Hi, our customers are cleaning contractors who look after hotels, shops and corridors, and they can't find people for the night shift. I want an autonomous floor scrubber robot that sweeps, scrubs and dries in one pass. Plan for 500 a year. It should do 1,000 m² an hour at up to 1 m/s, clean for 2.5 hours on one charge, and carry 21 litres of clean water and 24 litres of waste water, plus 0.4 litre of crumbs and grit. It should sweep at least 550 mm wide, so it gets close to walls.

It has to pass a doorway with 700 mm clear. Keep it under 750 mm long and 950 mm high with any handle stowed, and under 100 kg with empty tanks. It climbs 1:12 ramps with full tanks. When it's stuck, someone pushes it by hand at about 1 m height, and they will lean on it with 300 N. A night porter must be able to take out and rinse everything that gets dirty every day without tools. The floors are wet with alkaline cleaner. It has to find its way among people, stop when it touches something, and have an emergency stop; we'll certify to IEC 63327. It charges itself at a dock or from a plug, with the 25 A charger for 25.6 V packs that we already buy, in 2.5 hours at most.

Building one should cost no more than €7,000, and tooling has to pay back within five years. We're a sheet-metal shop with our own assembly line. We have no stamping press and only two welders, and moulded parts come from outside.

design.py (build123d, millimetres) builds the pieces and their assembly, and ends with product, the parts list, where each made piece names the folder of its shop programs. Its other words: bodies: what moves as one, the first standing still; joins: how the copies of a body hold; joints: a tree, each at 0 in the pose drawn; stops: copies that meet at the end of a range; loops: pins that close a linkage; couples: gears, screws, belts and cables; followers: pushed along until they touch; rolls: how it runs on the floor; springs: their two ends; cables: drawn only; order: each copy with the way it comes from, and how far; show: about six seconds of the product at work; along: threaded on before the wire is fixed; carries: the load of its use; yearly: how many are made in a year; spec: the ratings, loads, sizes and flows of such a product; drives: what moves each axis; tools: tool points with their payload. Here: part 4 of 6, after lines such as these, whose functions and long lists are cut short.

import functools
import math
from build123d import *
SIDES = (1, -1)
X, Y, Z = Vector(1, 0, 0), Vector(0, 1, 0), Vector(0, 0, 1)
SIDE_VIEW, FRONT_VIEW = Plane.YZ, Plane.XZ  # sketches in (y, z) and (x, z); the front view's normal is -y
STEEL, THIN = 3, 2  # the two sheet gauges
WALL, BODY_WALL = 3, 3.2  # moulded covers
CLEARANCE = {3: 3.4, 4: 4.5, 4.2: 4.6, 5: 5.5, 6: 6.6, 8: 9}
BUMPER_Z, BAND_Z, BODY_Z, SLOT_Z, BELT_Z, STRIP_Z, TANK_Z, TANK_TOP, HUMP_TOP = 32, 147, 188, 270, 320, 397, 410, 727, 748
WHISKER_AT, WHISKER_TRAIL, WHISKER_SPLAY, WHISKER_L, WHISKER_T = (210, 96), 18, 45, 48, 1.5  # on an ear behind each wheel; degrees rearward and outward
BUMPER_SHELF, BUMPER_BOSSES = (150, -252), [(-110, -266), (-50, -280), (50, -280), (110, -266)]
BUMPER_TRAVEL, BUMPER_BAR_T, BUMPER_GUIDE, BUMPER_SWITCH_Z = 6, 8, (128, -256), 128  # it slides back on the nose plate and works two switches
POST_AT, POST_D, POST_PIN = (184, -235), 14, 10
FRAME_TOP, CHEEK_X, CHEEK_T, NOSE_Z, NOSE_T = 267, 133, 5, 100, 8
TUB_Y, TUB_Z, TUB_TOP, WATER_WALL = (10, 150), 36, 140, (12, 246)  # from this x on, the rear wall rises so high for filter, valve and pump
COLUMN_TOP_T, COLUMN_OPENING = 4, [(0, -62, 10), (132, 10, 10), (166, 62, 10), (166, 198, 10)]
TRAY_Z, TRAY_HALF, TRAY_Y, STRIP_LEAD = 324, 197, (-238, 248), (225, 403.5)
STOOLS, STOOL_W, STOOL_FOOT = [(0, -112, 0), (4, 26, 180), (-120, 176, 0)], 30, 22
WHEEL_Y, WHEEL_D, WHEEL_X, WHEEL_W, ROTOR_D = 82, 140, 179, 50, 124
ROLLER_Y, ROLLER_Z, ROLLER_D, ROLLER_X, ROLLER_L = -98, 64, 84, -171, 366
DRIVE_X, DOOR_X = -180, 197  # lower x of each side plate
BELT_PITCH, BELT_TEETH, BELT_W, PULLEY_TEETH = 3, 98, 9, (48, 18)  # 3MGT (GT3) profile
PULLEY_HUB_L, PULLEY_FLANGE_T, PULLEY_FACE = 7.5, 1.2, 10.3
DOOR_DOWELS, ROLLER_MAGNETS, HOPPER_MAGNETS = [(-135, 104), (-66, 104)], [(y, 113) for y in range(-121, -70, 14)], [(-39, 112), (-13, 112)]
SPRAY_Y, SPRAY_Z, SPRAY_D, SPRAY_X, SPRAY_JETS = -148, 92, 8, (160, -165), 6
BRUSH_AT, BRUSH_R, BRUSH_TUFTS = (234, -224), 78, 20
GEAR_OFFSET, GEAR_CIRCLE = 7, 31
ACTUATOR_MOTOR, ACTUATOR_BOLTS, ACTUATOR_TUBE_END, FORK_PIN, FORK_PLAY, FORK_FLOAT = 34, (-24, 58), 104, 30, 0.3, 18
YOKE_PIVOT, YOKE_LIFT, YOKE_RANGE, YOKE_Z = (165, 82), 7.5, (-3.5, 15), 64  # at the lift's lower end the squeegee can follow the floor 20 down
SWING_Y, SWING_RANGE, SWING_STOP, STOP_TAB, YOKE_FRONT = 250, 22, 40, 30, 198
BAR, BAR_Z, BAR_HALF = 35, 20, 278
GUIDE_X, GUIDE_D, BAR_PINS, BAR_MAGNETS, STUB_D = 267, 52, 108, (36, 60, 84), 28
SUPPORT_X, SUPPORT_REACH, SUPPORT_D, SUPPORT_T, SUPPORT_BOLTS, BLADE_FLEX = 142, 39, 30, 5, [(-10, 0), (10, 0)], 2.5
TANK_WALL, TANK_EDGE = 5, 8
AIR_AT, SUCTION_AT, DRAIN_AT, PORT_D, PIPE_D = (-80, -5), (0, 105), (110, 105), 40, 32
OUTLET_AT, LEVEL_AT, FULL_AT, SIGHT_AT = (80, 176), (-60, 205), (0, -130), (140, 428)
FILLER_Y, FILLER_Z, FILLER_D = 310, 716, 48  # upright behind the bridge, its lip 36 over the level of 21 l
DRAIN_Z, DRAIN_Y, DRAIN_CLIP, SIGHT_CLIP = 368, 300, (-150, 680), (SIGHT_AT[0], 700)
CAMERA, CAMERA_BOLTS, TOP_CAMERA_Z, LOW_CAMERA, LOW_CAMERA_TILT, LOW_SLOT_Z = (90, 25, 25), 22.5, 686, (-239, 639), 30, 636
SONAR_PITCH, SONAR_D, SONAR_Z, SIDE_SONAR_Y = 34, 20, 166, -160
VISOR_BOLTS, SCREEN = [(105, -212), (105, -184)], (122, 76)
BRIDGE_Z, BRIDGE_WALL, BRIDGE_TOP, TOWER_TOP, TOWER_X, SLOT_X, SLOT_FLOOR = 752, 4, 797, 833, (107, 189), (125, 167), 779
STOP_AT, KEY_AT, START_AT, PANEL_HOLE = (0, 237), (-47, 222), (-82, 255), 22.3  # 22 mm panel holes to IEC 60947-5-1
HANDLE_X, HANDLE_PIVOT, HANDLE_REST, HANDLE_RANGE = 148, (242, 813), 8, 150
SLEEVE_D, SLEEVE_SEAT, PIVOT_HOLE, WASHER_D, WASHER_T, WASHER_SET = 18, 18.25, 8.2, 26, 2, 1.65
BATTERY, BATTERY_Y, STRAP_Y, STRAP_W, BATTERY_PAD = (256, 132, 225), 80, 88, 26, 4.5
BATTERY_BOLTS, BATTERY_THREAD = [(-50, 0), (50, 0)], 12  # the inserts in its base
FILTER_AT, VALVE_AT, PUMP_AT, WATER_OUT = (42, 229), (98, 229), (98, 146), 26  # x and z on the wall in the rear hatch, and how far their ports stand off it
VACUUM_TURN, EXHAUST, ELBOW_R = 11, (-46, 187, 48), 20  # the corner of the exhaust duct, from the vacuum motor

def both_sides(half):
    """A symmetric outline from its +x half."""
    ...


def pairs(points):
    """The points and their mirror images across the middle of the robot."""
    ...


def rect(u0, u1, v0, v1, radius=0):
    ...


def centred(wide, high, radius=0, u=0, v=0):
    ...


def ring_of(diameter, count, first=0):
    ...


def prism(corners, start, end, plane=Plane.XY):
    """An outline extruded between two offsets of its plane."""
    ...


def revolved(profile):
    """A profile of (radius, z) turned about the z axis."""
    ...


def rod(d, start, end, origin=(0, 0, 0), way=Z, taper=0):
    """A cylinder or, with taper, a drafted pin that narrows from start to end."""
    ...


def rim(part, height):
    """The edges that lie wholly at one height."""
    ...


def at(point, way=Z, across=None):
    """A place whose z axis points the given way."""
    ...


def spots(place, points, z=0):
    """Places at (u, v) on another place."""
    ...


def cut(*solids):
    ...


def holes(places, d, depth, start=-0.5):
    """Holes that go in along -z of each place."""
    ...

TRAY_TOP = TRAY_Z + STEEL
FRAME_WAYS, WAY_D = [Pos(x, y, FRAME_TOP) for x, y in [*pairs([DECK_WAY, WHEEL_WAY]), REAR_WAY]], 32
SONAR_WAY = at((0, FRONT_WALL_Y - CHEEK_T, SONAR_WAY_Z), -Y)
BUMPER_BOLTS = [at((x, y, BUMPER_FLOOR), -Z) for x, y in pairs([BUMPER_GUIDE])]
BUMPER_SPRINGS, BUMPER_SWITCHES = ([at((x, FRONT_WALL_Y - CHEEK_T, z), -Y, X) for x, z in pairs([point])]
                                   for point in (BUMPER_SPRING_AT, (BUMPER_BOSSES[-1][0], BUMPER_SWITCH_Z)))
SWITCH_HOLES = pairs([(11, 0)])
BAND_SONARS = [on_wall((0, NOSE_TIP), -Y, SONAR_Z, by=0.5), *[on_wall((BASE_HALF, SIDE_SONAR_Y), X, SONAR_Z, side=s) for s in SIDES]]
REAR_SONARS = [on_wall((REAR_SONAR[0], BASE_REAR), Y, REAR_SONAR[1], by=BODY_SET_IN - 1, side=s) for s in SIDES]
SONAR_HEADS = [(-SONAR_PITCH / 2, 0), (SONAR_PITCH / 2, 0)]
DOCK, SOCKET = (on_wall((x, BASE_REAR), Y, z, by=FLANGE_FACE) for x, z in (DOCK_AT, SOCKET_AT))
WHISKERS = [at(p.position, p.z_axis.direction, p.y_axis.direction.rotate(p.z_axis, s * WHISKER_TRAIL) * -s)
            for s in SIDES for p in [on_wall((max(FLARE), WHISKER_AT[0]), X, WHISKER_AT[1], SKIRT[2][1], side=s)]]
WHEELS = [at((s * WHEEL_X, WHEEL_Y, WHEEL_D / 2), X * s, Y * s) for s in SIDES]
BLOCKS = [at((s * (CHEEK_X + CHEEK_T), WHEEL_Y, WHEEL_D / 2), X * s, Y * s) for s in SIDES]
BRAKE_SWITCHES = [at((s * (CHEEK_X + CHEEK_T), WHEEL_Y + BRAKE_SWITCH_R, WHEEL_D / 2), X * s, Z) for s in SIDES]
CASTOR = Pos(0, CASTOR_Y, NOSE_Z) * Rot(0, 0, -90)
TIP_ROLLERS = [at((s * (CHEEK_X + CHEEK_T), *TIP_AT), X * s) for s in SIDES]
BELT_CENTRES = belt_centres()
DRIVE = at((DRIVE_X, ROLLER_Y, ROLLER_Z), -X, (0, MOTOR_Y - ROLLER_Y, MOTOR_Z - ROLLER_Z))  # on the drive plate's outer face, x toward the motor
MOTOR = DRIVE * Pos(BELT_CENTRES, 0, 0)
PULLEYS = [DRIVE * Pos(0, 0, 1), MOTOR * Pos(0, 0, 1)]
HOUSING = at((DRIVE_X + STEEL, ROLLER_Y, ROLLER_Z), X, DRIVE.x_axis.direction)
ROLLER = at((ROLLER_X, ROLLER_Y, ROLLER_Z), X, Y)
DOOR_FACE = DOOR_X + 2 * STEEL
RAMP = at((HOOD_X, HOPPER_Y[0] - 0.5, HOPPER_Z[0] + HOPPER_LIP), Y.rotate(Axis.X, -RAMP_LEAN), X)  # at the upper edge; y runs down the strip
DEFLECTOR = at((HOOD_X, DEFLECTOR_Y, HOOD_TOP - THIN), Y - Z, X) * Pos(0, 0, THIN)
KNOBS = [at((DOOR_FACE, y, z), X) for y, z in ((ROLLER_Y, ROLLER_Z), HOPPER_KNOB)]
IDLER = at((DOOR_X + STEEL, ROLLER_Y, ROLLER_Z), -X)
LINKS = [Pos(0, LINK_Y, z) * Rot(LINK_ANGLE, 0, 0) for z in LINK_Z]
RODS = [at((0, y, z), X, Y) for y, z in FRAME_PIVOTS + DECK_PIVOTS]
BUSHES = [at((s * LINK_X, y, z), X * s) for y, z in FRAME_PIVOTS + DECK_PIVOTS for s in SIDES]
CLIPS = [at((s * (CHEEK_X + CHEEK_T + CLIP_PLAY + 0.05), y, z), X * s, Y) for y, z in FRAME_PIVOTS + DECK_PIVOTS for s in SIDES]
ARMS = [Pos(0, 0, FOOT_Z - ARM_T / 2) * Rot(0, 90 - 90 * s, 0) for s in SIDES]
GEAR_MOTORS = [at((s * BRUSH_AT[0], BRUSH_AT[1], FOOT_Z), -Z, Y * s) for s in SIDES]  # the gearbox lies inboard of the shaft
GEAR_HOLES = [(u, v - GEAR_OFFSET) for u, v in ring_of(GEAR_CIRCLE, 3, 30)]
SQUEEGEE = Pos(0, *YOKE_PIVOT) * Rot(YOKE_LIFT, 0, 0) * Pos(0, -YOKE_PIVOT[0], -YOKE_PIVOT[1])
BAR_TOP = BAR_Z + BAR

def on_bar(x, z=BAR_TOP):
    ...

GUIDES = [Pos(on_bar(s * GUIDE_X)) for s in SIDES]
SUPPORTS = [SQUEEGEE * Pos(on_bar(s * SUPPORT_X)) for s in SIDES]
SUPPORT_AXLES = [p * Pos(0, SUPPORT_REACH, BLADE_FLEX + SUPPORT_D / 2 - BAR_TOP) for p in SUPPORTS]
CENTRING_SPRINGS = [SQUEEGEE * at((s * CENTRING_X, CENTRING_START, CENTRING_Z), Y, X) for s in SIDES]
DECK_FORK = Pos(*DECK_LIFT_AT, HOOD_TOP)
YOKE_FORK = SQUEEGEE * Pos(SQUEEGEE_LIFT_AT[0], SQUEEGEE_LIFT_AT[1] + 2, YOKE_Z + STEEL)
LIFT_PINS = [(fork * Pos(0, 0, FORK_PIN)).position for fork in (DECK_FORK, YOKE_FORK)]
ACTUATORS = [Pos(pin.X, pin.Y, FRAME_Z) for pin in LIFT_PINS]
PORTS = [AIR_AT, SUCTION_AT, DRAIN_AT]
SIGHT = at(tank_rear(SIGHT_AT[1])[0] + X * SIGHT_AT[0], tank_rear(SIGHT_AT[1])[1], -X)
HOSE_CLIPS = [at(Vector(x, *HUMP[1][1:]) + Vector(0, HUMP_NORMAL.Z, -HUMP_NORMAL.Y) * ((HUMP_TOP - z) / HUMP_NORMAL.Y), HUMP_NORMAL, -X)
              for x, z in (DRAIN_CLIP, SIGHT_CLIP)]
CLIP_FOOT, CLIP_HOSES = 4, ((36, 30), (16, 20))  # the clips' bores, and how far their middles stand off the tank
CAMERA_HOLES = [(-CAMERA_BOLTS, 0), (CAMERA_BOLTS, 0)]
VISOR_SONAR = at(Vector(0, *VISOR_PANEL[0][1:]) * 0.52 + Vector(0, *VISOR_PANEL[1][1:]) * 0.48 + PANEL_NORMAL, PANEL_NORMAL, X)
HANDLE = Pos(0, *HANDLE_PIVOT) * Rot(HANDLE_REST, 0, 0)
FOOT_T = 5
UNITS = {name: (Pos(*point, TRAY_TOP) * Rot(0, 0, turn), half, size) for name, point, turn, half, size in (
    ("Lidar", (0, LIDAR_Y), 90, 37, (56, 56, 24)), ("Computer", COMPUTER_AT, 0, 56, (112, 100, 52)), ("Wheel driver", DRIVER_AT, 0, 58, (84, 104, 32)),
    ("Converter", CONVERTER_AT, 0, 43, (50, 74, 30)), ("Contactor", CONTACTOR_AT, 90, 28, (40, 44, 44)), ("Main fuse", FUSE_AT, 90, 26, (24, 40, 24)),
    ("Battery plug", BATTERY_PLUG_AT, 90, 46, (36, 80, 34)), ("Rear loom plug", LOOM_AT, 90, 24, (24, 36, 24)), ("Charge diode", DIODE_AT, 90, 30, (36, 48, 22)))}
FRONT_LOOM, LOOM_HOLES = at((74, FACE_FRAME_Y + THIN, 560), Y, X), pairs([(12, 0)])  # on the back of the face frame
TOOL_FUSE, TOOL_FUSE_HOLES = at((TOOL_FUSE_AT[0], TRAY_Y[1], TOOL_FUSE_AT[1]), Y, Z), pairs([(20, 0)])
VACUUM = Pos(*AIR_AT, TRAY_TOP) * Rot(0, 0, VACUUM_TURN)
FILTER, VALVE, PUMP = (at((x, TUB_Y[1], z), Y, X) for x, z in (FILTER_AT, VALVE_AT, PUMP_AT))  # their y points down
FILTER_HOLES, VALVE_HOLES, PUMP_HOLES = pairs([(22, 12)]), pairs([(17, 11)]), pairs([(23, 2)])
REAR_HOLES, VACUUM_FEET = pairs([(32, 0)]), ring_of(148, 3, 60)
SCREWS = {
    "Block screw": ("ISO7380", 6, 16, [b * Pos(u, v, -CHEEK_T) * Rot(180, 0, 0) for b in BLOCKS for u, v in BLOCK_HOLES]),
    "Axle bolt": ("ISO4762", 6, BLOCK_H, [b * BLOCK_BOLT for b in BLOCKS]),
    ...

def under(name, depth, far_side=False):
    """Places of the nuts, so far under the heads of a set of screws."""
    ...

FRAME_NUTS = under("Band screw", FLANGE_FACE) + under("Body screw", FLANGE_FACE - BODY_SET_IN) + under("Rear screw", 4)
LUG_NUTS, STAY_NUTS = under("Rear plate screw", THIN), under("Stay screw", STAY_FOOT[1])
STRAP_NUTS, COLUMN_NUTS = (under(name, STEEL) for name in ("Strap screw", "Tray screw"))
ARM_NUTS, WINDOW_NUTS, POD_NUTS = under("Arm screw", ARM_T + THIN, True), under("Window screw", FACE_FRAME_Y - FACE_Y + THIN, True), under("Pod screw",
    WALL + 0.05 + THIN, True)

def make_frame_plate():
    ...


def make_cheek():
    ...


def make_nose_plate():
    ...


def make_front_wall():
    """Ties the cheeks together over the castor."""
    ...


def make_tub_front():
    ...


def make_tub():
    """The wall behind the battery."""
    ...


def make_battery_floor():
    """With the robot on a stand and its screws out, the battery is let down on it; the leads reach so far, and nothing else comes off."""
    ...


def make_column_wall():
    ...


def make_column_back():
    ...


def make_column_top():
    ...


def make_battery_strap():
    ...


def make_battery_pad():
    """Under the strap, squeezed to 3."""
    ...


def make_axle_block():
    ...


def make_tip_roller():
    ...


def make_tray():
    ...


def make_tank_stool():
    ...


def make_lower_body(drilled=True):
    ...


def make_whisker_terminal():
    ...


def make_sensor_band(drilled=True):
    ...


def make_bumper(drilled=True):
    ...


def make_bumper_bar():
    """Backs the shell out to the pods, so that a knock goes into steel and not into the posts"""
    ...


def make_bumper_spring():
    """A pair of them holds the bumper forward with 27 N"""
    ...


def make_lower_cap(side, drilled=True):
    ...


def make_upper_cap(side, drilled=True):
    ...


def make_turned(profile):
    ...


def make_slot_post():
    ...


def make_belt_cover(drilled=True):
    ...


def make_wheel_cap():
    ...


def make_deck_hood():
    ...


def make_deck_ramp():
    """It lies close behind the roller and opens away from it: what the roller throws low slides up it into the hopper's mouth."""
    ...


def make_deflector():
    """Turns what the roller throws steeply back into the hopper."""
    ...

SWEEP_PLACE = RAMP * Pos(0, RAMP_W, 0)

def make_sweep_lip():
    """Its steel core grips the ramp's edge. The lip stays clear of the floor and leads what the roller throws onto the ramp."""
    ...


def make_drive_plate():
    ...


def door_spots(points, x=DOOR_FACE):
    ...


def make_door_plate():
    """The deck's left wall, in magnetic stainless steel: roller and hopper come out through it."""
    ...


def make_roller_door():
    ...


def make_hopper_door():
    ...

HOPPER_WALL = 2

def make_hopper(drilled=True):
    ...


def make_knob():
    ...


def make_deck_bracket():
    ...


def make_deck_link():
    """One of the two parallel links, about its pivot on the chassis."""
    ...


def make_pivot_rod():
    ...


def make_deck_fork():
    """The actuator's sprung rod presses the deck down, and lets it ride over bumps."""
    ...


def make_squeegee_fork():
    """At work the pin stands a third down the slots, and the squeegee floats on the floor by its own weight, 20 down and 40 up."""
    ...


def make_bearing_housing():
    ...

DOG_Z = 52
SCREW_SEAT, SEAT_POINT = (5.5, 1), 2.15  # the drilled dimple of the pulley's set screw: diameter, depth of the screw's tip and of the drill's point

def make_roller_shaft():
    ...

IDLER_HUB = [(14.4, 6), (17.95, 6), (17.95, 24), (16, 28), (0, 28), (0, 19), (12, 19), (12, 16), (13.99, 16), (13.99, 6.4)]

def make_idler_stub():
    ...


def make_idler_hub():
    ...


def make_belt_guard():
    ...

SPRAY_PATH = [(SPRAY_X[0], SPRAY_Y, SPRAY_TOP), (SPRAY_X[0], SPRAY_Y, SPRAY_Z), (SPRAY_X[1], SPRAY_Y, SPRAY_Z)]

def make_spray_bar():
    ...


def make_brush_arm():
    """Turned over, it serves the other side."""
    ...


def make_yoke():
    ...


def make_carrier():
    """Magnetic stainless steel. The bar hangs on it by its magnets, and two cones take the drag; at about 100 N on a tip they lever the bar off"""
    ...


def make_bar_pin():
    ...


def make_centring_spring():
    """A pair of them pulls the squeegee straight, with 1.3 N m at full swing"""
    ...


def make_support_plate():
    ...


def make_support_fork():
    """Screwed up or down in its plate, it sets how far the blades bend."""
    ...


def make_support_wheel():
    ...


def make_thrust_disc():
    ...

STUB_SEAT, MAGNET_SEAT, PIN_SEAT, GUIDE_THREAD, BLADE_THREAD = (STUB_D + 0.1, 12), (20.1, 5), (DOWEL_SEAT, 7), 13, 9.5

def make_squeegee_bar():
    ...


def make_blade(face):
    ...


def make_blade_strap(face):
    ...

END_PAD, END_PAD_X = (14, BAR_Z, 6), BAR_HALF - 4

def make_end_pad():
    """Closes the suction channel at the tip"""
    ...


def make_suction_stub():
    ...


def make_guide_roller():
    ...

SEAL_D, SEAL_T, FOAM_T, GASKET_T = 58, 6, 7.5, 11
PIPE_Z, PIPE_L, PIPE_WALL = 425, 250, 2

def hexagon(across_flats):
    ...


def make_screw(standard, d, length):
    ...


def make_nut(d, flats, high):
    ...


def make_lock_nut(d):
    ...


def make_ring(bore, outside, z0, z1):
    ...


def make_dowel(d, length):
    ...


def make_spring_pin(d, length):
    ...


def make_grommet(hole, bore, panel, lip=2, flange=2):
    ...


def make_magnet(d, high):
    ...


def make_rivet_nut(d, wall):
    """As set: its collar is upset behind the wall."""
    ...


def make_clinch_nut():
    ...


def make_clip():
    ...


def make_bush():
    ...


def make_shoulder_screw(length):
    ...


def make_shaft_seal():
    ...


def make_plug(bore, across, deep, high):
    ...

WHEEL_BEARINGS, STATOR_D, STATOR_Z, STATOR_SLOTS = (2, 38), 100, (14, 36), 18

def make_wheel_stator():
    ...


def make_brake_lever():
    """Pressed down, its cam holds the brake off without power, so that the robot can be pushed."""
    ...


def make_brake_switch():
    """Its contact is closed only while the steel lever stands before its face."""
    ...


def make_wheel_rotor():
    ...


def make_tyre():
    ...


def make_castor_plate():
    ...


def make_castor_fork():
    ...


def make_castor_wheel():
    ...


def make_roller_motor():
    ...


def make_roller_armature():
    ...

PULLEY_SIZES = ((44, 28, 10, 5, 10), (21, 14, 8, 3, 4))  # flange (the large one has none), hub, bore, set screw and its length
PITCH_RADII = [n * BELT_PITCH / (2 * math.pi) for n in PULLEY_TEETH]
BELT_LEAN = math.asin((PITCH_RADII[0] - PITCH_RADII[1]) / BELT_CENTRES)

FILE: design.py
BELT_RUN = BELT_CENTRES * math.cos(BELT_LEAN)
BELT_LAND, BELT_BACK, BELT_TOOTH = 0.38, 0.8, 1.1
PULLEY_PLACES = [p * Rot(0, 0, math.degrees(math.pi / 2 - BELT_LEAN + s / r))
                 for p, r, s in zip(PULLEYS, PITCH_RADII, (BELT_PITCH / 2, BELT_RUN % BELT_PITCH - BELT_PITCH / 2))]


def pulley_screw(k):
    bore, _, long = PULLEY_SIZES[k][2:]
    return at((bore / 2 - SCREW_SEAT[1] + long, 0, PULLEY_HUB_L / 2), X)


def make_pulley(k):
    flange_d, hub, bore, screw, long = PULLEY_SIZES[k]
    r, z0 = PITCH_RADII[k] - BELT_LAND, PULLEY_HUB_L + PULLEY_FLANGE_T
    z1 = z0 + PULLEY_FACE
    with BuildPart() as part:
        add(rod(2 * r, z0, z1))
        cut(*[rod(2, z0, z1, (u, v, 0)) for u, v in ring_of(2 * r - 0.6, PULLEY_TEETH[k])])
        add([rod(hub, 0, PULLEY_HUB_L), rod(flange_d, PULLEY_HUB_L, z0), rod(flange_d, z1, z1 + PULLEY_FLANGE_T)])
        cut(rod(bore + 0.02, -1, 30), rod(screw, 0, hub, (0, 0, PULLEY_HUB_L / 2), X))
    return part.part


def on_belt(s, out):
    """The point that lies s along the belt from the top of the large pulley, and so far outside its pitch line."""
    (large, small), a = PITCH_RADII, BELT_LEAN
    if s < BELT_RUN:
        return (large + out) * math.sin(a) + s * math.cos(a), (large + out) * math.cos(a) - s * math.sin(a)
    if (s := s - BELT_RUN) < small * (math.pi - 2 * a):
        return BELT_CENTRES + (small + out) * math.sin(a + s / small), (small + out) * math.cos(a + s / small)
    if (s := s - small * (math.pi - 2 * a)) < BELT_RUN:
        return BELT_CENTRES + (small + out) * math.sin(a) - s * math.cos(a), -(small + out) * math.cos(a) - s * math.sin(a)
    turn = a - (s - BELT_RUN) / large
    return (large + out) * math.sin(turn), -(large + out) * math.cos(turn)


def make_belt():
    tooth = [(-1, 0), (-0.45, BELT_TOOTH), (0.45, BELT_TOOTH), (1, 0)]
    inside = [on_belt((k + 0.5) * BELT_PITCH + u, -BELT_LAND - deep) for k in range(BELT_TEETH) for u, deep in tooth]
    first, second = on_belt(0, BELT_BACK), on_belt(BELT_RUN, BELT_BACK)
    with BuildPart() as part:
        with BuildLine() as back:
            Line(first, second)
            ThreePointArc(second, (BELT_CENTRES + PITCH_RADII[1] + BELT_BACK, 0), (second[0], -second[1]))
            Line((second[0], -second[1]), (first[0], -first[1]))
            ThreePointArc((first[0], -first[1]), (-PITCH_RADII[0] - BELT_BACK, 0), first)
        add(Solid.extrude(Face(back.wire(), [Wire.make_polygon(inside)]), Z * BELT_W), clean=False)
    return part.part


CORE_D, BRISTLE_ROWS = 50, 16
CORE_FLOAT, SLOT_STRAIGHT = 1.6, 5  # room at the idler hub for a long or warm core, and the straight of its slot ahead of the drive pin


def make_roller_core():
    """At one end a funnel finds the shaft, and two ramps turn the slot onto the drive pin; the other end takes the idler hub."""
    pin = DOG_Z + DRIVE_X + STEEL - ROLLER_X
    hub = DOOR_X + STEEL - IDLER_HUB[3][1] - ROLLER_X - CORE_FLOAT
    with BuildPart() as part:
        add(revolved([(23, 0), (CORE_D / 2, 0), (CORE_D / 2, ROLLER_L), (20, ROLLER_L), (18.05, ROLLER_L - 4), (18.05, hub), (0, hub), (0, 60), (7.6, 60),
                      (7.6, 40), (21, 21), (21, 6)]))
        cut(prism(both_sides([(14, 20), (14, 30), (3.1, pin - SLOT_STRAIGHT), (3.1, pin + 3.1)]), -14, 14, SIDE_VIEW) & rod(26, 20, 60))
    return part.part


def make_roller_bristles():
    with BuildPart() as part:
        with BuildSketch():
            Circle(CORE_D / 2 + 1)
            with PolarLocations(0, BRISTLE_ROWS):
                Polygon((CORE_D / 2, -1.5), (ROLLER_D / 2 - 0.1, -2.8), (ROLLER_D / 2 - 0.1, 2.8), (CORE_D / 2, 1.5), align=None)
            Circle(CORE_D / 2, mode=Mode.SUBTRACT)
        extrude(amount=ROLLER_L)
    return part.part


def make_gear_motor():
    with BuildPart() as part:
        add(Pos(0, -GEAR_OFFSET) * revolved([(0, 0), (18.5, 0), (18.5, -24), (17.25, -24), (17.25, -54.8, 2), (5, -54.8), (5, -57.3), (0, -57.3)]))
        add([rod(12, 0, 6), *[prism(centred(0.5, 3, 0, s * 11, -GEAR_OFFSET), -60.8, -54) for s in SIDES]])
        cut(rod(6.06, -6, 7))
        holes(spots(Pos(), GEAR_HOLES), 3, 4)
    return part.part


def make_gear_shaft():
    with BuildPart() as part:
        add(revolved([(0, -5.9), (3, -5.9), (3, 20.5), (2.5, 21), (0, 21)]))
        cut(prism(rect(-3, 3, 2.5, 4), 9, 22))
    return part.part


TUFT_ROOT, TUFT_TIP = (22, 18), 37.5  # radius and depth under the gearbox; depth of the tip


BRUSH_HEX, BRUSH_SEAT, BRUSH_END = 20, 16.5, 21  # the driver's hexagon: across flats, and its depths under the gearbox


def make_brush_driver():
    """It stays on the motor's shaft; the brush snaps onto its hexagon, and pulls off by hand."""
    with BuildPart() as part:
        add([rod(26, 7, BRUSH_SEAT), prism(hexagon(BRUSH_HEX), BRUSH_SEAT, BRUSH_END)])
        cut(rod(6.1, 6, BRUSH_END + 1), rod(4, 0, 14, (0, 0, 13), Y))
    return part.part


def make_brush_hub():
    with BuildPart() as part:
        add(revolved([(0, BRUSH_SEAT), (25, BRUSH_SEAT), (25, 24, 2), (0, 24)]))
        cut(prism(hexagon(BRUSH_HEX), BRUSH_SEAT - 1, BRUSH_END + 0.2), revolved([(19, 15), (30, 15), (30, 22), (19, 22)]))
    return part.part


def make_brush_tufts():
    r, z = TUFT_ROOT
    with BuildPart() as part:
        add(revolved([(19, 15), (26, 15), (26, 22), (19, 22)]))
        for u, v in ring_of(2, BRUSH_TUFTS):
            way = Vector(u, v) * (BRUSH_R - 1 - r) + Z * (TUFT_TIP - z)
            add(rod(3.6, 0, way.length, (u * r, v * r, z), way, -0.028))
    return part.part


ACTUATOR_ROD = 14


def make_actuator():
    with BuildPart() as part:
        add([prism(rect(ACTUATOR_BOLTS[0] - 7, ACTUATOR_BOLTS[1] + 7, -18, 18, 6), -5, 0), prism(rect(-17, ACTUATOR_MOTOR + 18, -18, 18, 16), -32, -5),
             rod(24, -ACTUATOR_TUBE_END, -32), rod(34, -94, -32, (ACTUATOR_MOTOR, 0, 0))])
        cut(rod(ACTUATOR_ROD + 0.1, -ACTUATOR_TUBE_END - 1, -23.9))
        holes([Pos(u, 0, 0) for u in ACTUATOR_BOLTS], CLEARANCE[3], 6)
    return part.part


def make_actuator_rod():
    with BuildPart() as part:
        add(revolved([(0, -8), (ACTUATOR_ROD / 2 - 1, -8), (ACTUATOR_ROD / 2, -7), (ACTUATOR_ROD / 2, 100), (0, 100)]))
        cut(rod(6, -8, 8, way=X))
    return part.part


# ---------------------------------------------------------------- air and water

VACUUM_H, VACUUM_R, FAN_Z, OUTLET_SOCKET = 71, 62, (46, 60), (52, 70)


def make_vacuum_housing():
    x, _, z = EXHAUST
    with BuildPart() as part:
        add(revolved([(0, 0), (44, 0), (44, 30), (VACUUM_R, 30, 4), (VACUUM_R, 66, 6), (32, 66), (32, VACUUM_H), (0, VACUUM_H)]))
        add([rod(30, 0, OUTLET_SOCKET[0], (x, 0, z), Y), rod(PIPE_D + 6, OUTLET_SOCKET[0] - 3, OUTLET_SOCKET[1], (x, 0, z), Y),
             *[prism([(40, -8), (82, -8, 5), (82, 8, 5), (40, 8)], 0, FOOT_T).rotate(Axis.Z, a) for a in (60, 180, 300)]])
        cut(revolved([(0, 3), (4.03, 3), (4.03, 8), (20, 8), (20, 30), (4.03, 30), (4.03, 36), (VACUUM_R - 3, 36), (VACUUM_R - 3, 63), (18, 63),
                      (18, VACUUM_H + 1), (0, VACUUM_H + 1)]),
            rod(25, 2, OUTLET_SOCKET[0], (x, 0, z), Y), rod(PIPE_D + 0.1, OUTLET_SOCKET[0], OUTLET_SOCKET[1] + 1, (x, 0, z), Y))
        add([prism(centred(*size), VACUUM_H - 4, VACUUM_H - 2) for size in ((40, 6), (6, 40))])  # guard
        cut(*[rod(6, -1, 28, (u, v, 0)) for u, v in ring_of(60, 8)], *[rod(5, 28, 45, (0, 0, 22), (u, v, 0)) for u, v in ring_of(2, 8)])  # cooling ducts
        holes(spots(Pos(0, 0, FOOT_T), VACUUM_FEET), CLEARANCE[3], FOOT_T + 1)
    return part.part


def make_vacuum_fan():
    z0, z1 = FAN_Z
    with BuildPart() as part:
        add(revolved([(0, 4), (4, 4), (4, 8.1), (19.5, 8.1), (19.5, 29.9), (4, 29.9), (4, z0 - 2), (52, z0 - 2), (52, z0), (6, z0), (0, z0 + 6)]))
        add([prism([(18, -1), (46, -21), (47, -19.5), (19, 1)], z0, z1).rotate(Axis.Z, 40 * k) for k in range(9)])
    return part.part


CONNECTOR_FLANGE, CONNECTOR_THREAD_Z, HOSE_BORE, TAIL_END = (30, -7), (14, 34), 25, -27  # heights from the clean tank's underside
DRAIN_FLANGE, DRAIN_THREAD_Z, SOCKET_THREAD_Z = (15, 17), (-11, 0), (-13, 0)
O_RING, O_RING_Z = (31, 2), 28


def make_tank_connector(tail):
    """Its flange is welded to the clean tank's floor; a standpipe pushes into its O-ring."""
    (flange_r, back), (start, top), socket = CONNECTOR_FLANGE, CONNECTOR_THREAD_Z, PIPE_D / 2 + 0.1
    below = [(HOSE_BORE / 2, TAIL_END), (HOSE_BORE / 2 + 1.5, TAIL_END), (HOSE_BORE / 2 + 2, back)] if tail else [(HOSE_BORE / 2, back)]
    groove = [(r, O_RING_Z + z) for r, z in ((socket, 1.3), (PIPE_D / 2 + 1.45, 1.3), (PIPE_D / 2 + 1.45, -1.3), (socket, -1.3))]
    return make_turned([*below, (flange_r, back), (flange_r, 0), (PORT_D / 2 - 0.1, 0), (PORT_D / 2 - 0.1, start), (PORT_D / 2, start), (PORT_D / 2, top),
                        (socket + 1, top), (socket, top - 1), *groove, (socket, PIPE_Z - TANK_Z), (HOSE_BORE / 2, PIPE_Z - TANK_Z)])


def make_o_ring():
    with BuildPart() as part:
        Torus(sum(O_RING) / 2, O_RING[1] / 2)
    return part.part


def make_drain_outlet():
    """It screws into the drain socket from inside, by its hexagon. Its flange is thin, so that the waste tank runs nearly dry."""
    (seat, top), (end, start), r = DRAIN_FLANGE, DRAIN_THREAD_Z, CONNECTOR_FLANGE[0]
    with BuildPart() as part:
        add(revolved([(PIPE_D / 2 - PIPE_WALL, end), (PORT_D / 2, end), (PORT_D / 2, start), (PORT_D / 2 - 0.1, start), (PORT_D / 2 - 0.1, seat), (r, seat),
                      (r - 2, top), (PIPE_D / 2 - PIPE_WALL, top)]))
        cut(prism(hexagon(30), top - 10, top + 1))
    return part.part


def make_drain_socket():
    """Its flange is welded to the clean tank's floor, and the drain pipe into its bend."""
    (flange_r, back), (end, _), foot, bore = CONNECTOR_FLANGE, SOCKET_THREAD_Z, DRAIN_Z + ELBOW_R - TANK_Z, PIPE_D / 2 - PIPE_WALL
    with BuildPart() as part:
        add(revolved([(bore, foot), (PIPE_D / 2 + 3, foot), (PORT_D / 2 + 4, end - 2), (PORT_D / 2 + 4, back), (flange_r, back), (flange_r, 0), (PORT_D / 2, 0),
                      (PORT_D / 2, end), (bore, end - 2)]))
        add([at((0, 0, foot), -Z, Y) * solid for solid in pipe_bend(90, "socket")])
    return part.part


def make_connector_nut():
    with BuildPart() as part:
        add([rod(SEAL_D, 0, 3), prism(hexagon(48), 3, 10)])
        cut(rod(PORT_D, -1, 11))
    return part.part


ELBOW_SOCKET, HOSE_TAIL = 10, 30
ELBOW_ENDS = {"socket": rect(PIPE_D / 2 + 0.05, PIPE_D / 2 + 3, 0, ELBOW_SOCKET),
              "tail": [(HOSE_BORE / 2, 0), (PIPE_D / 2, 0), (PIPE_D / 2 - 1, HOSE_TAIL), (HOSE_BORE / 2, HOSE_TAIL)]}


def pipe_bend(angle, end=None):
    """It starts along z, and turns toward x. end: a "socket", or a hose "tail"."""
    centre, section = Axis((ELBOW_R, 0, 0), Y), Face(Wire.make_circle(PIPE_D / 2 + 3), [Wire.make_circle(PIPE_D / 2 - PIPE_WALL)])
    return [Solid.revolve(section, angle, centre), *([revolved(ELBOW_ENDS[end]).rotate(centre, angle)] if end else [])]


def make_elbow(angle, end=None):
    with BuildPart() as part:
        add([Pos(0, 0, -ELBOW_SOCKET) * revolved(ELBOW_ENDS["socket"]), *pipe_bend(angle, end)])
    return part.part


def make_hose_clip(k):
    """The hose's end snaps in, above the water."""
    bore, off = CLIP_HOSES[k]
    with BuildPart() as part:
        add([prism(centred(16, 18, 2), 0, off - bore / 4), rod(bore + 6, -9, 9, (0, 0, off), Y)])
        cut(rod(bore, -10, 10, (0, 0, off), Y), prism(centred(0.8 * bore, 20), off, off + bore), rod(10, CLIP_FOOT, off), rod(CLEARANCE[5], -1, off))
    return part.part


def make_hose_cap(k):
    """The cuff of a drain hose, with its tethered cap; a collar keeps it from sliding down through the clip."""
    r = CLIP_HOSES[k][0] / 2
    return make_turned([(r - 3, -25), (r, -25), (r, 9), (r + 2.5, 9), (r + 2.5, 24), (r + 1, 26), (0, 26), (0, 22), (r - 3, 22)])


FLOAT_REACH, FLOAT_D, FLOAT_SEAT, FLOAT_REST, FLOAT_SEAT_Z = 58, 50, 32, -88, 14


def make_float_cage():
    """The ball rests in a still well under the slots, out of the air stream; it rises with the water and shuts the standpipe."""
    cage, seat, floor = (FLOAT_REACH, 0, 0), FLOAT_SEAT_Z, FLOAT_REST - FLOAT_D / 2
    with BuildPart() as part:
        add(revolved([(PIPE_D / 2 + 0.05, -18), (19, -18), (19, seat), (14, seat), (14, 0), (PIPE_D / 2 + 0.05, 0)]))
        add([prism(rect(-22, FLOAT_REACH + 22, -22, 22, 21), seat, seat + 26), rod(72, floor - 3, seat + 4, cage)])
        cut(prism(rect(-18, FLOAT_REACH + 18, -18, 18, 17), seat + 4, seat + 23), rod(PIPE_D - 4, 1, seat + 5), rod(FLOAT_SEAT, 0, seat + 5, cage),
            rod(66, floor, seat, cage))
        with Locations((FLOAT_REACH, 0, seat - 37)), PolarLocations(34.5, 24):
            Box(5, 5.5, 62, mode=Mode.SUBTRACT)
        holes(spots(Pos(FLOAT_REACH, 0, floor), ring_of(44, 4)), 6, 4)  # the water comes into the well through these
    return part.part


def make_float_ball():
    with BuildPart() as part:
        Sphere(FLOAT_D / 2)
    return part.part


def make_tank_outlet():
    return make_turned([(2, 26), (BARB / 2, 26), (BARB / 2, 12), (11, 12), (11, 2), (6, 2), (6, -8), (4.5, -8), (4.5, 8), (2, 10)])


SIGHT_OUT, SIGHT_TAIL = 16, 26


def make_sight_elbow():
    """For the clear hose that shows the level of the clean water, and drains it when it is unclipped and lowered."""
    with BuildPart() as part:
        add([revolved([(0, -8), (6, -8), (6, 2), (11, 2), (11, 6), (7, 6), (7, SIGHT_OUT + 7, 2), (0, SIGHT_OUT + 7)]), rod(11, 0, SIGHT_TAIL, (0, 0, SIGHT_OUT), Y)])
        cut(rod(9, -9, SIGHT_OUT + 4.5), rod(8, 0, SIGHT_TAIL + 1, (0, 0, SIGHT_OUT), Y))
    return part.part


def make_level_sensor():
    return make_turned([(0, -100), (5, -100), (6, -98), (6, 2), (11, 2), (11, 8), (4, 8), (4, 12), (0, 12)])


NECK_THREAD_Z = (4, 13)


def make_filler_neck():
    r = FILLER_D / 2
    return make_turned([(r - 3, -TANK_WALL), (r, -TANK_WALL), (r, 0), (r + 5, 0), (r + 5, 2), (r - 1, 2), (r - 1, NECK_THREAD_Z[0]), (r, NECK_THREAD_Z[0]),
                        (r, NECK_THREAD_Z[1]), (r - 1, NECK_THREAD_Z[1] + 1), (r - 3, NECK_THREAD_Z[1] + 1)])


def make_filler_cap():
    r, top = FILLER_D / 2, NECK_THREAD_Z[1] + 1
    with BuildPart() as part:
        add(revolved([(r, 3), (r + 4, 3), (r + 4, top + 4, 2), (0.75, top + 4), (0.75, top), (r, top)]))  # vented in the middle
        cut(*[rod(5, 5, top + 5, (u, v, 0)) for u, v in ring_of(FILLER_D + 11, 12)])
    return part.part


BARB = 7


def water_unit(holes_at, ports):
    """The foot of filter, valve or pump, and its two hose tails: where they start and end, as (x, y) of the unit."""
    reach, level = holes_at[0]
    add(prism(rect(-reach - 5, reach + 5, -12, level + 6, 4), 0, 3))
    holes(spots(Pos(0, 0, 3), holes_at), CLEARANCE[3], 4)
    ports = [(Vector(*a, WATER_OUT), Vector(b) - Vector(a)) for a, b in ports]
    add([rod(BARB, 0, way.length, start, way) for start, way in ports])
    cut(*[rod(4, -2, way.length + 1, start, way) for start, way in ports])


FILTER_PORTS, VALVE_PORTS, PUMP_PORTS = [((0, 0), (0, -26)), ((0, 0), (26, 0))], [((0, 0), (-22, 0)), ((0, 0), (0, 24))], [((0, -25), (0, -50)), ((0, -25), (31, -25))]


def make_filter():
    """Its cock shuts the tank off, and its bowl unscrews downward."""
    with BuildPart() as part:
        add([prism(centred(36, 24, 3), 3, WATER_OUT + 18), rod(34, 11, 66, (0, 0, WATER_OUT), Y), rod(10, WATER_OUT + 17, WATER_OUT + 24),
             prism(centred(5, 26, 2), WATER_OUT + 22, WATER_OUT + 30)])
        water_unit(FILTER_HOLES, FILTER_PORTS)
        cut(rod(28, 14, 63, (0, 0, WATER_OUT), Y), rod(6, -4, 15, (0, 0, WATER_OUT), Y))
    return part.part


def make_pump():
    with BuildPart() as part:
        add([prism(rect(-18, 18, -40, -10, 3), 0, WATER_OUT + 20), rod(36, -10, 38, (0, 0, WATER_OUT), Y)])
        water_unit(PUMP_HOLES, PUMP_PORTS)
    return part.part


SPRAY_TAIL = 20


def make_spray_connector():
    """Its collet and O-ring take the spray bar's end."""
    r = SPRAY_D / 2
    return make_turned([(r + 0.3, -16), (7, -16), (7, 4), (BARB / 2, 5), (BARB / 2, SPRAY_TAIL - 2), (BARB / 2 - 0.7, SPRAY_TAIL), (2, SPRAY_TAIL), (2, 0),
                        (r - 0.05, 0), (r - 0.05, -15)])


def make_valve():
    with BuildPart() as part:
        add([prism(centred(24, 24, 2), 3, WATER_OUT + 8), rod(23, WATER_OUT + 8, 60)])
        water_unit(VALVE_HOLES, VALVE_PORTS)
    return part.part


# ---------------------------------------------------------------- electrics and sensors

BATTERY_POSTS, POST_H = [(96, 40), (40, 40)], 12  # plus and minus, under insulating caps


def make_battery():
    high = BATTERY[2]
    with BuildPart() as part:
        add(prism(centred(*BATTERY[:2], 8), 0, high))
        fillet(rim(part.part, 0), 3)
        holes([at((*p, 0), -Z) for p in BATTERY_BOLTS], 6, BATTERY_THREAD)
        add([rod(16, high, high + POST_H, (*p, 0)) for p in BATTERY_POSTS])
        add(prism([(-60, high), (-54, high), (-50, high + 20, 4), (50, high + 20, 4), (54, high), (60, high), (55, high + 25, 8), (-55, high + 25, 8)], 10, 34,
                  FRONT_VIEW))  # carrying strap
    return part.part


def unit_foot(name):
    """The case of a unit and the flange that it is screwed down by."""
    _, half, (wide, long, high) = UNITS[name]
    add([prism(centred(min(wide, 30), 2 * half + 12, 4), 0, FOOT_T), prism(centred(wide, long, 4), 0, high)])
    holes([Pos(0, s * half, FOOT_T) for s in SIDES], CLEARANCE[3], FOOT_T + 1)


def make_finned_unit(name):
    wide, long, high = UNITS[name][2]
    with BuildPart() as part:
        unit_foot(name)
        with Locations((0, 0, high)), GridLocations(8, 1, wide // 8 - 1, 1):
            Box(4, long + 2, 12, mode=Mode.SUBTRACT)
    return part.part


def make_stud_unit(name):
    wide, long, high = UNITS[name][2]
    with BuildPart() as part:
        unit_foot(name)
        add([rod(8, high, high + 8, (0, s * long / 4, 0)) for s in SIDES])
    return part.part


def make_plug_unit(name):
    """Both halves, mated"""
    wide, long, high = UNITS[name][2]
    with BuildPart() as part:
        unit_foot(name)
        cut(prism(centred(wide + 2, 1), FOOT_T + 1, high + 1) - prism(centred(wide - 4, 2), 0, high - 2))
    return part.part


def make_tool_fuse():
    """Two blade fuses under a sealed cover that unclips; its leads leave through the tray's wall"""
    with BuildPart() as part:
        add([prism(centred(48, 34, 5), 0, 3), prism(centred(30, 34, 3), 0, 22)])
        cut(prism(centred(32, 36), 9, 9.6) - prism(centred(28, 32, 2), 0, 22))
        holes(spots(Pos(0, 0, 3), TOOL_FUSE_HOLES), CLEARANCE[3], 4)
    return part.part


def make_front_loom():
    """Both halves, mated"""
    with BuildPart() as part:
        add(prism(centred(36, 30, 4), 0, 22))
        cut(prism(centred(38, 1, 0, 0, -6), 2, 23) - prism(centred(32, 2, 0, 0, -6), 0, 20))
        holes([at((u, v, 0), -Z) for u, v in LOOM_HOLES], 3, 6)
    return part.part


LIDAR_D, LIDAR_FOOT = 50, 280


def make_lidar():
    with BuildPart() as part:
        unit_foot("Lidar")
        add(revolved([(0, LIDAR_FOOT - TRAY_TOP), (LIDAR_D / 2 - 3, LIDAR_FOOT - TRAY_TOP, 3), (LIDAR_D / 2, -16), (LIDAR_D / 2, 0), (0, 0)]))
    return part.part


DOCK_PAD, DOCK_PADS = (12, 26), pairs([(18, 0)])


def make_dock():
    with BuildPart() as part:
        add([prism(centred(78, 34, 6), 0, 4), prism(centred(54, 34, 4), 4, 14), prism(centred(8, 34, 2), 14, 20), rod(18, -10, 0)])  # a rib parts the poles
        cut(*[prism(centred(*DOCK_PAD, 3, u, v), 13, 15) for u, v in DOCK_PADS])
        holes(spots(Pos(0, 0, 4), REAR_HOLES), CLEARANCE[4], 5)
    return part.part


def make_charger_socket():
    """Under its rubber cap"""
    with BuildPart() as part:
        add([prism(centred(78, 34, 6), 0, 4), revolved([(0, -10), (9, -10), (9, 0), (14, 0), (14, 16), (15.5, 16), (15.5, 22, 2), (0, 22)])])
        holes(spots(Pos(0, 0, 4), REAR_HOLES), CLEARANCE[4], 5)
    return part.part


def make_dock_pad():
    with BuildPart() as part:
        add(prism(centred(*DOCK_PAD, 3), 0, 3))
    return part.part


GLASS = (CAMERA[0] - 9, CAMERA[1] - 8)


def make_camera():
    long, high, deep = CAMERA
    with BuildPart() as part:
        add(prism(centred(long, high, high / 2 - 0.01), -deep, 0))
        fillet(rim(part.part, 0) + rim(part.part, -deep), 1.5)
        cut(prism(centred(*GLASS, GLASS[1] / 2 - 0.01), -1.5, 1))
        holes([at((u, v, -deep), -Z) for u, v in CAMERA_HOLES], 3, 4.5)
        cut(prism(centred(8.4, 2.6, 1.2), -deep - 1, 6.2 - deep))  # USB-C socket
        cut(*[prism(centred(4, 1, 0, u, 1 - high / 2), -3, 1) for u in range(-28, 29, 7)])  # vents
    return part.part


def make_camera_glass():
    with BuildPart() as part:
        add(prism(centred(*GLASS, GLASS[1] / 2 - 0.01), -1.5, -0.2))
        for u, d in ((-29, 9), (-14, 7), (3, 10), (22, 9)):  # colour, left, projector and right lens
            holes([Pos(u, 0, 0)], d, 0.8)
    return part.part


def make_sonar():
    with BuildPart() as part:
        add(prism(centred(SONAR_PITCH + SONAR_D + 2, SONAR_D + 2, 6), -17, -8))
        add([Pos(u, v) * revolved([(0, -8), (SONAR_D / 2 - 0.05, -8), (SONAR_D / 2 - 0.05, 0, 0.8), (7.6, 0), (7.6, -1), (6.8, -1), (6.8, -0.3), (0, -0.3)])
             for u, v in SONAR_HEADS])
    return part.part

def make_screen():
    with BuildPart() as part:
        add([prism(centred(*SCREEN, 5), 0, 1.2), prism(centred(SCREEN[0] - 14, SCREEN[1] - 17, 3), -10, 0)])
    return part.part


STRIP_W, STRIP_H = 8, 10


def make_light_strip():
    inner = [(TRAY_HALF, STRIP_LEAD[0] + 10), (TRAY_HALF, TRAY_Y[0], 3)]
    outer = [(TRAY_HALF + STRIP_W, TRAY_Y[0] - STRIP_W, 3 + STRIP_W), (TRAY_HALF + STRIP_W, STRIP_LEAD[0] + 10)]
    with BuildPart() as part:
        add(prism(both_sides(inner) + both_sides(outer[::-1])[::-1], STRIP_LEAD[1] - STRIP_H / 2, STRIP_LEAD[1] + STRIP_H / 2))
    return part.part


SWITCH_DEEP, STOP_COLLAR, STOP_TRAVEL = 26, 13, 4
SWITCH_BACK = [(0, -SWITCH_DEEP), (9, -SWITCH_DEEP), (9, -14), (11, -14), (11, 0)]


def make_stop_body():
    return make_turned([*SWITCH_BACK, (14.5, 0), (14.5, STOP_COLLAR), (6.05, STOP_COLLAR), (6.05, 6), (8.05, 6), (8.05, -0.1), (0, -0.1)])


def make_stop_head():
    z = STOP_COLLAR + STOP_TRAVEL
    with BuildPart() as part:
        add(revolved([(0, STOP_TRAVEL - 0.1), (8, STOP_TRAVEL - 0.1), (8, 6), (6, 6), (6, z), (13, z), (19, z + 7), (19, z + 11, 2), (0, z + 12.5)]))
    return part.part


def make_key_switch():
    with BuildPart() as part:
        add(revolved([*SWITCH_BACK, (14, 0), (14, 4), (10, 7), (10, 10), (0, 10)]))
        add(prism([(-4, 9), (4, 9), (4, 11), (7, 12, 1), (7, 21, 4), (-7, 21, 4), (-7, 12, 1), (-4, 11)], -1.5, 1.5, SIDE_VIEW))
        add(prism(rect(-5, 5, 3, 14, 2), 10.5, 13, SIDE_VIEW))  # the keyhole's flap, open
    return part.part


def make_start_button():
    with BuildPart() as part:
        add(revolved([*SWITCH_BACK, (14, 0), (14, 3.5), (11, 3.5), (11, 6, 1.5), (0, 6)]))
    return part.part


def make_bumper_switch():
    with BuildPart() as part:
        add([prism(centred(30, 12, 3), 0, 3), prism(centred(14, 12, 1), 0, 16)])
        holes([Pos(0, 0, 16)], 5.1, 15)
        holes(spots(Pos(0, 0, 3), SWITCH_HOLES), CLEARANCE[3], 4)
    return part.part


def make_switch_plunger():
    """It bears on a post of the bumper"""
    tip = BUMPER_SWITCHES[0].position.Y - BUMPER_BOSSES[-1][1] - 4.32
    with BuildPart() as part:
        add(revolved([(0, 1 + BUMPER_TRAVEL + 0.5), (2.5, 1 + BUMPER_TRAVEL + 0.5), (2.5, tip, 1.5), (0, tip)]))
    return part.part


# ---------------------------------------------------------------- assembly

def screws(name):
    standard, d, length, places = SCREWS[name]
    screw = make_screw(standard, d, length)
    return [place * screw for place in places]


def placed(piece, places):
    return [place * piece for place in places]


BEARINGS = [HOUSING, HOUSING * Pos(0, 0, 8), IDLER * Pos(0, 0, 8)]
SWING_TOP = SQUEEGEE * Pos(0, SWING_Y, YOKE_Z + STEEL)
SWING_FOOT = SQUEEGEE * Pos(0, SWING_Y, BAR_TOP + STEEL)
STUB = SQUEEGEE * Pos(on_bar(0, BAR_TOP - STUB_SEAT[1]))
PORT_PLACES = [Pos(*p, TANK_Z) for p in PORTS]
SEAL_PLACES = [Pos(*p, TANK_Z + TANK_WALL - 0.5) for p in PORTS]
PORT_NUTS = [Pos(*p, PIPE_Z) for p in PORTS[:2]]
PIPE_TOP = PIPE_Z + PIPE_L
FLOAT_AT = (AIR_AT[0] + FLOAT_REACH, AIR_AT[1], PIPE_TOP + FLOAT_REST)
FLOAT_RISE = round(FLOAT_SEAT_Z - FLOAT_REST - math.sqrt(FLOAT_D ** 2 - FLOAT_SEAT ** 2) / 2, 2)
SWITCHES = [Pos(*p, BRIDGE_TOP) for p in (STOP_AT, KEY_AT, START_AT)]
DRAIN_PIPE_L, EXHAUST_PIPE_L = DRAIN_Y - DRAIN_AT[1] - 2 * ELBOW_R, EXHAUST[1] - OUTLET_SOCKET[0] - ELBOW_R
EXHAUST_ELBOW = VACUUM * at((EXHAUST[0], EXHAUST[1] - ELBOW_R, EXHAUST[2]), Y, -Z)
DRAIN_ELBOW = at((DRAIN_AT[0], DRAIN_Y - ELBOW_R, DRAIN_Z), Y, -X)
DOWNPIPE_Z = TRAY_TOP + EXHAUST[2] - ELBOW_R - PIPE_L
HOSE_CAPS = [clip * at((0, 0, off), Y) for clip, (_, off) in zip(HOSE_CLIPS, CLIP_HOSES)]
HANDLE_ENDS = [HANDLE * at((s * HANDLE_X, 0, 0), X * s) for s in SIDES]
WASHER_X = (SLOT_X[1] - WASHER_SET / 2, SLOT_X[0] + WASHER_SET / 2)
PROBES = [at((*LEVEL_AT, TANK_Z), -Z), Pos(*FULL_AT, TANK_TOP), at((*OUTLET_AT, TANK_Z), -Z), SIGHT]
SONARS = [*BAND_SONARS, *REAR_SONARS, VISOR_SONAR]

if __name__ == "__main__":
    cheek = make_cheek()
    assembly = Compound(children=[
        Pos() * make_frame_plate(),  # Frame plate-1
        *[Pos(x, 0, 0) * cheek for x in (CHEEK_X, -CHEEK_X - CHEEK_T)],  # Cheek
        *placed(make_grommet(WAY_D, WAY_D - 5, STEEL, 1.5, 1.5), FRAME_WAYS),  # Frame grommet
        Pos() * make_nose_plate(),  # Nose plate-1
        Pos() * make_front_wall(),  # Front wall-1
        SONAR_WAY * make_grommet(16, 12, CHEEK_T, 0.9),  # Wall grommet-1
        Pos() * make_tub_front(),  # Tub front-1
        Pos() * make_tub(),  # Tub-1
        Pos() * make_battery_floor(),  # Battery floor-1
        *placed(make_rivet_nut(4, STEEL), FRAME_NUTS + LUG_NUTS),  # Cover nut
        *placed(make_rivet_nut(6, STEEL), STRAP_NUTS + STAY_NUTS),  # Frame nut
        *placed(make_rivet_nut(6, COLUMN_TOP_T), COLUMN_NUTS),  # Column nut
        *placed(make_clinch_nut(), ARM_NUTS + WINDOW_NUTS + POD_NUTS),  # Clinch nut
        Pos() * make_column_wall(),  # Column wall-1
        Pos() * make_column_back(),  # Column back-1
        Pos() * make_column_top(),  # Column top-1
        Pos(0, BATTERY_Y, TUB_Z + STEEL) * make_battery(),  # Battery-1
        Pos() * make_battery_strap(),  # Battery strap-1
        Pos(0, STRAP_Y, FRAME_TOP - BATTERY_PAD) * make_battery_pad(),  # Battery pad-1
        *placed(make_axle_block(), BLOCKS),  # Axle block
        *placed(make_wheel_stator(), WHEELS),  # Wheel stator
        *placed(make_brake_lever(), [w * Rot(0, 0, 90 - 90 * s) for w, s in zip(WHEELS, SIDES)]),  # Brake lever
        *placed(make_brake_switch(), BRAKE_SWITCHES),  # Brake switch
        *placed(make_wheel_rotor(), WHEELS),  # Wheel rotor
        *placed(make_ring(STATOR_D + 1, 110, *STATOR_Z), WHEELS),  # Wheel magnet ring
        *placed(make_ring(17, 35, 0, 10), [w * Pos(0, 0, z) for w in WHEELS for z in WHEEL_BEARINGS]),  # Wheel bearing
        *placed(make_tyre(), WHEELS),  # Tyre
        *placed(make_wheel_cap(), [w * Pos(0, 0, WHEEL_W) for w in WHEELS]),  # Wheel cap
        CASTOR * make_castor_plate(),  # Castor plate-1
        CASTOR * make_castor_fork(),  # Castor fork-1
        CASTOR * make_castor_wheel(),  # Castor wheel-1
        *placed(make_tip_roller(), [p * Pos(0, 0, 0.2) for p in TIP_ROLLERS]),  # Anti-tip roller
        *placed(make_shoulder_screw(20), TIP_ROLLERS),  # Anti-tip bolt
        *placed(make_nut(6, 10, 5.2), [p * Pos(0, 0, -CHEEK_T) * Rot(180, 0, 0) for p in TIP_ROLLERS]),  # Anti-tip nut
        *placed(make_actuator(), ACTUATORS),  # Actuator
        *placed(make_actuator_rod(), [Pos(p) for p in LIFT_PINS]),  # Actuator rod
        *placed(make_spring_pin(6, 36), [at(p - X * 18, X, Y) for p in LIFT_PINS]),  # Lift pin
        DECK_FORK * make_deck_fork(),  # Deck fork-1
        YOKE_FORK * make_squeegee_fork(),  # Squeegee fork-1
        *placed(make_deck_link(), LINKS),  # Deck link
        *placed(make_pivot_rod(), RODS),  # Pivot rod
        *placed(make_bush(), [*BUSHES, SWING_TOP]),  # Bush
        *placed(make_clip(), CLIPS),  # Clip
        Pos() * make_deck_hood(),  # Deck hood-1
        RAMP * make_deck_ramp(),  # Deck ramp-1
        DEFLECTOR * make_deflector(),  # Deflector-1
        SWEEP_PLACE * make_sweep_lip(),  # Sweep lip-1
        Pos() * make_drive_plate(),  # Drive plate-1
        Pos() * make_door_plate(),  # Door plate-1
        *placed(make_deck_bracket(), [Pos(x, 0, 0) for x in (CHEEK_X, -CHEEK_X - CHEEK_T)]),  # Deck bracket
        Pos() * make_spray_bar(),  # Spray bar-1
        Pos(SPRAY_PATH[0]) * make_spray_connector(),  # Spray connector-1
        at((SPRAY_X[1], SPRAY_Y, SPRAY_Z), -X) * make_plug(SPRAY_D - 1.7, SPRAY_D - 0.2, 6, 2),  # Spray bar plug-1
        HOUSING * make_bearing_housing(),  # Bearing housing-1
        HOUSING * Pos(0, 0, 16) * make_shaft_seal(),  # Shaft seal-1
        *placed(make_ring(12, 17.1, 0, 8), BEARINGS),  # Bearing inner ring
        *placed(make_ring(17.2, 28, 0, 8), BEARINGS),  # Bearing outer ring
        HOUSING * make_roller_shaft(),  # Roller shaft-1
        at(HOUSING.position + X * DOG_Z - Y * 12, Y) * make_dowel(6, 24),  # Drive pin-1
        MOTOR * make_roller_motor(),  # Roller motor-1
        MOTOR * make_roller_armature(),  # Roller motor armature-1
        PULLEY_PLACES[0] * make_pulley(0),  # Large pulley-1
        PULLEY_PLACES[1] * make_pulley(1),  # Small pulley-1
        PULLEY_PLACES[0] * pulley_screw(0) * make_screw("ISO4026", *PULLEY_SIZES[0][3:]),  # Large pulley screw-1
        PULLEY_PLACES[1] * pulley_screw(1) * make_screw("ISO4026", *PULLEY_SIZES[1][3:]),  # Small pulley screw-1
        PULLEYS[0] * Pos(0, 0, PULLEY_HUB_L + PULLEY_FLANGE_T + (PULLEY_FACE - BELT_W) / 2) * make_belt(),  # Belt-1
        DRIVE * make_belt_guard(),  # Belt guard-1
        ROLLER * make_roller_core(),  # Roller core-1
        ROLLER * make_roller_bristles(),  # Roller bristles-1
        IDLER * make_idler_stub(),  # Idler stub-1
        IDLER * make_idler_hub(),  # Idler hub-1
        Pos() * make_roller_door(),  # Roller door-1
        Pos() * make_hopper_door(),  # Hopper door-1
        Pos() * make_hopper(),  # Hopper-1
        *placed(make_knob(), KNOBS),  # Knob
        KNOBS[1] * Pos(0, 0, -STEEL - 0.25 - HOPPER_WALL) * Rot(180, 0, 0) * make_lock_nut(5),  # Hopper nut-1
        *placed(make_magnet(10, STEEL), door_spots(ROLLER_MAGNETS + HOPPER_MAGNETS, DOOR_X + STEEL)),  # Door magnet
        *placed(make_dowel(6, 8), door_spots(DOOR_DOWELS, DOOR_FACE - 8)),  # Door dowel
        *placed(make_brush_arm(), ARMS),  # Brush arm
        *placed(make_gear_motor(), GEAR_MOTORS),  # Brush motor
        *placed(make_gear_shaft(), GEAR_MOTORS),  # Brush motor shaft
        *placed(make_brush_driver(), GEAR_MOTORS),  # Side brush driver
        *placed(make_brush_hub(), GEAR_MOTORS),  # Side brush hub
        *placed(make_brush_tufts(), GEAR_MOTORS),  # Side brush bristles
        SQUEEGEE * make_yoke(),  # Yoke-1
        SQUEEGEE * make_carrier(),  # Carrier-1
        SWING_FOOT * make_thrust_disc(),  # Thrust disc-1
        SWING_FOOT * make_shoulder_screw(10),  # Swing bolt-1
        SWING_FOOT * Pos(0, 0, -STEEL) * Rot(180, 0, 0) * make_lock_nut(6),  # Swing nut-1
        *placed(make_centring_spring(), CENTRING_SPRINGS),  # Centring spring
        SQUEEGEE * make_squeegee_bar(),  # Squeegee bar-1
        *placed(make_bar_pin(), [SQUEEGEE * Pos(on_bar(s * BAR_PINS)) for s in SIDES]),  # Bar pin
        *placed(make_magnet(20, 5), [SQUEEGEE * Pos(on_bar(s * x, BAR_TOP - 5)) for s in SIDES for x in BAR_MAGNETS]),  # Bar magnet
        SQUEEGEE * make_blade("rear"),  # Rear blade-1
        SQUEEGEE * make_blade("front"),  # Front blade-1
        SQUEEGEE * make_blade_strap("rear"),  # Rear blade strap-1
        SQUEEGEE * make_blade_strap("front"),  # Front blade strap-1
        *placed(make_end_pad(), [SQUEEGEE * Pos(on_bar(s * END_PAD_X, BAR_Z / 2)) * Rot(0, 0, -12 * s) * at((0, 0, 0), X, Y) for s in SIDES]),  # End pad
        STUB * make_suction_stub(),  # Suction stub-1
        *placed(make_guide_roller(), [SQUEEGEE * g for g in GUIDES]),  # Guide roller
        *placed(make_shoulder_screw(40), [SQUEEGEE * g for g in GUIDES]),  # Guide bolt
        *placed(make_support_plate(), SUPPORTS),  # Support plate
        *placed(make_support_fork(), SUPPORT_AXLES),  # Support fork
        *placed(make_support_wheel(), SUPPORT_AXLES),  # Support wheel
        *placed(make_nut(8, 13, 4), [p * Pos(0, SUPPORT_REACH, SUPPORT_T) for p in SUPPORTS]),  # Support nut
        FILTER * make_filter(),  # Water filter-1
        PUMP * make_pump(),  # Water pump-1
        VALVE * make_valve(),  # Water valve-1
        DOCK * make_dock(),  # Dock block-1
        *placed(make_dock_pad(), spots(DOCK, DOCK_PADS, 13)),  # Dock contact
        SOCKET * make_charger_socket(),  # Charger socket-1
        Pos() * make_lower_body(),  # Lower body-1
        *placed(make_whisker_terminal(), WHISKERS),  # Whisker terminal
        *placed(make_lock_nut(5), under("Whisker screw", WHISKER_T + BODY_WALL, True)),  # Whisker nut
        Pos() * make_sensor_band(),  # Sensor band-1
        Pos() * make_bumper(),  # Bumper-1
        Pos() * make_bumper_bar(),  # Bumper bar-1
        *placed(make_shoulder_screw(10), BUMPER_BOLTS),  # Bumper bolt
        *placed(make_ring(8.4, 16, 0, 1.6), [p * Pos(0, 0, 10 - 1.6) for p in BUMPER_BOLTS]),  # Bumper washer
        *placed(make_bumper_spring(), BUMPER_SPRINGS),  # Bumper spring
        *placed(make_dowel(6, 24), [p * Pos(0, 0, -CHEEK_T) for p in BUMPER_SPRINGS]),  # Spring guide
        *placed(make_bumper_switch(), BUMPER_SWITCHES),  # Bumper switch
        *placed(make_switch_plunger(), BUMPER_SWITCHES),  # Switch plunger
        Pos() * make_belt_cover(),  # Waist cover-1
        Pos() * make_lower_cap(1),  # Left lower cap-1
        Pos() * make_lower_cap(-1),  # Right lower cap-1
        Pos() * make_upper_cap(1),  # Left upper cap-1
        Pos() * make_upper_cap(-1),  # Right upper cap-1
        *placed(make_slot_post(), [Pos(x, y, SLOT_Z + 0.2) for x, y in pairs([POST_AT])]),  # Slot post
        *placed(make_sonar(), SONARS),  # Sonar
        Pos() * make_tray(),  # Tray-1
        *placed(make_tank_stool(), [Pos(x, y, TRAY_TOP) * Rot(0, 0, turn) for x, y, turn in STOOLS]),  # Tank stool
        Pos(*OUTLET_AT, TRAY_TOP) * make_grommet(20, 15, STEEL, 1, 1),  # Hose grommet-1
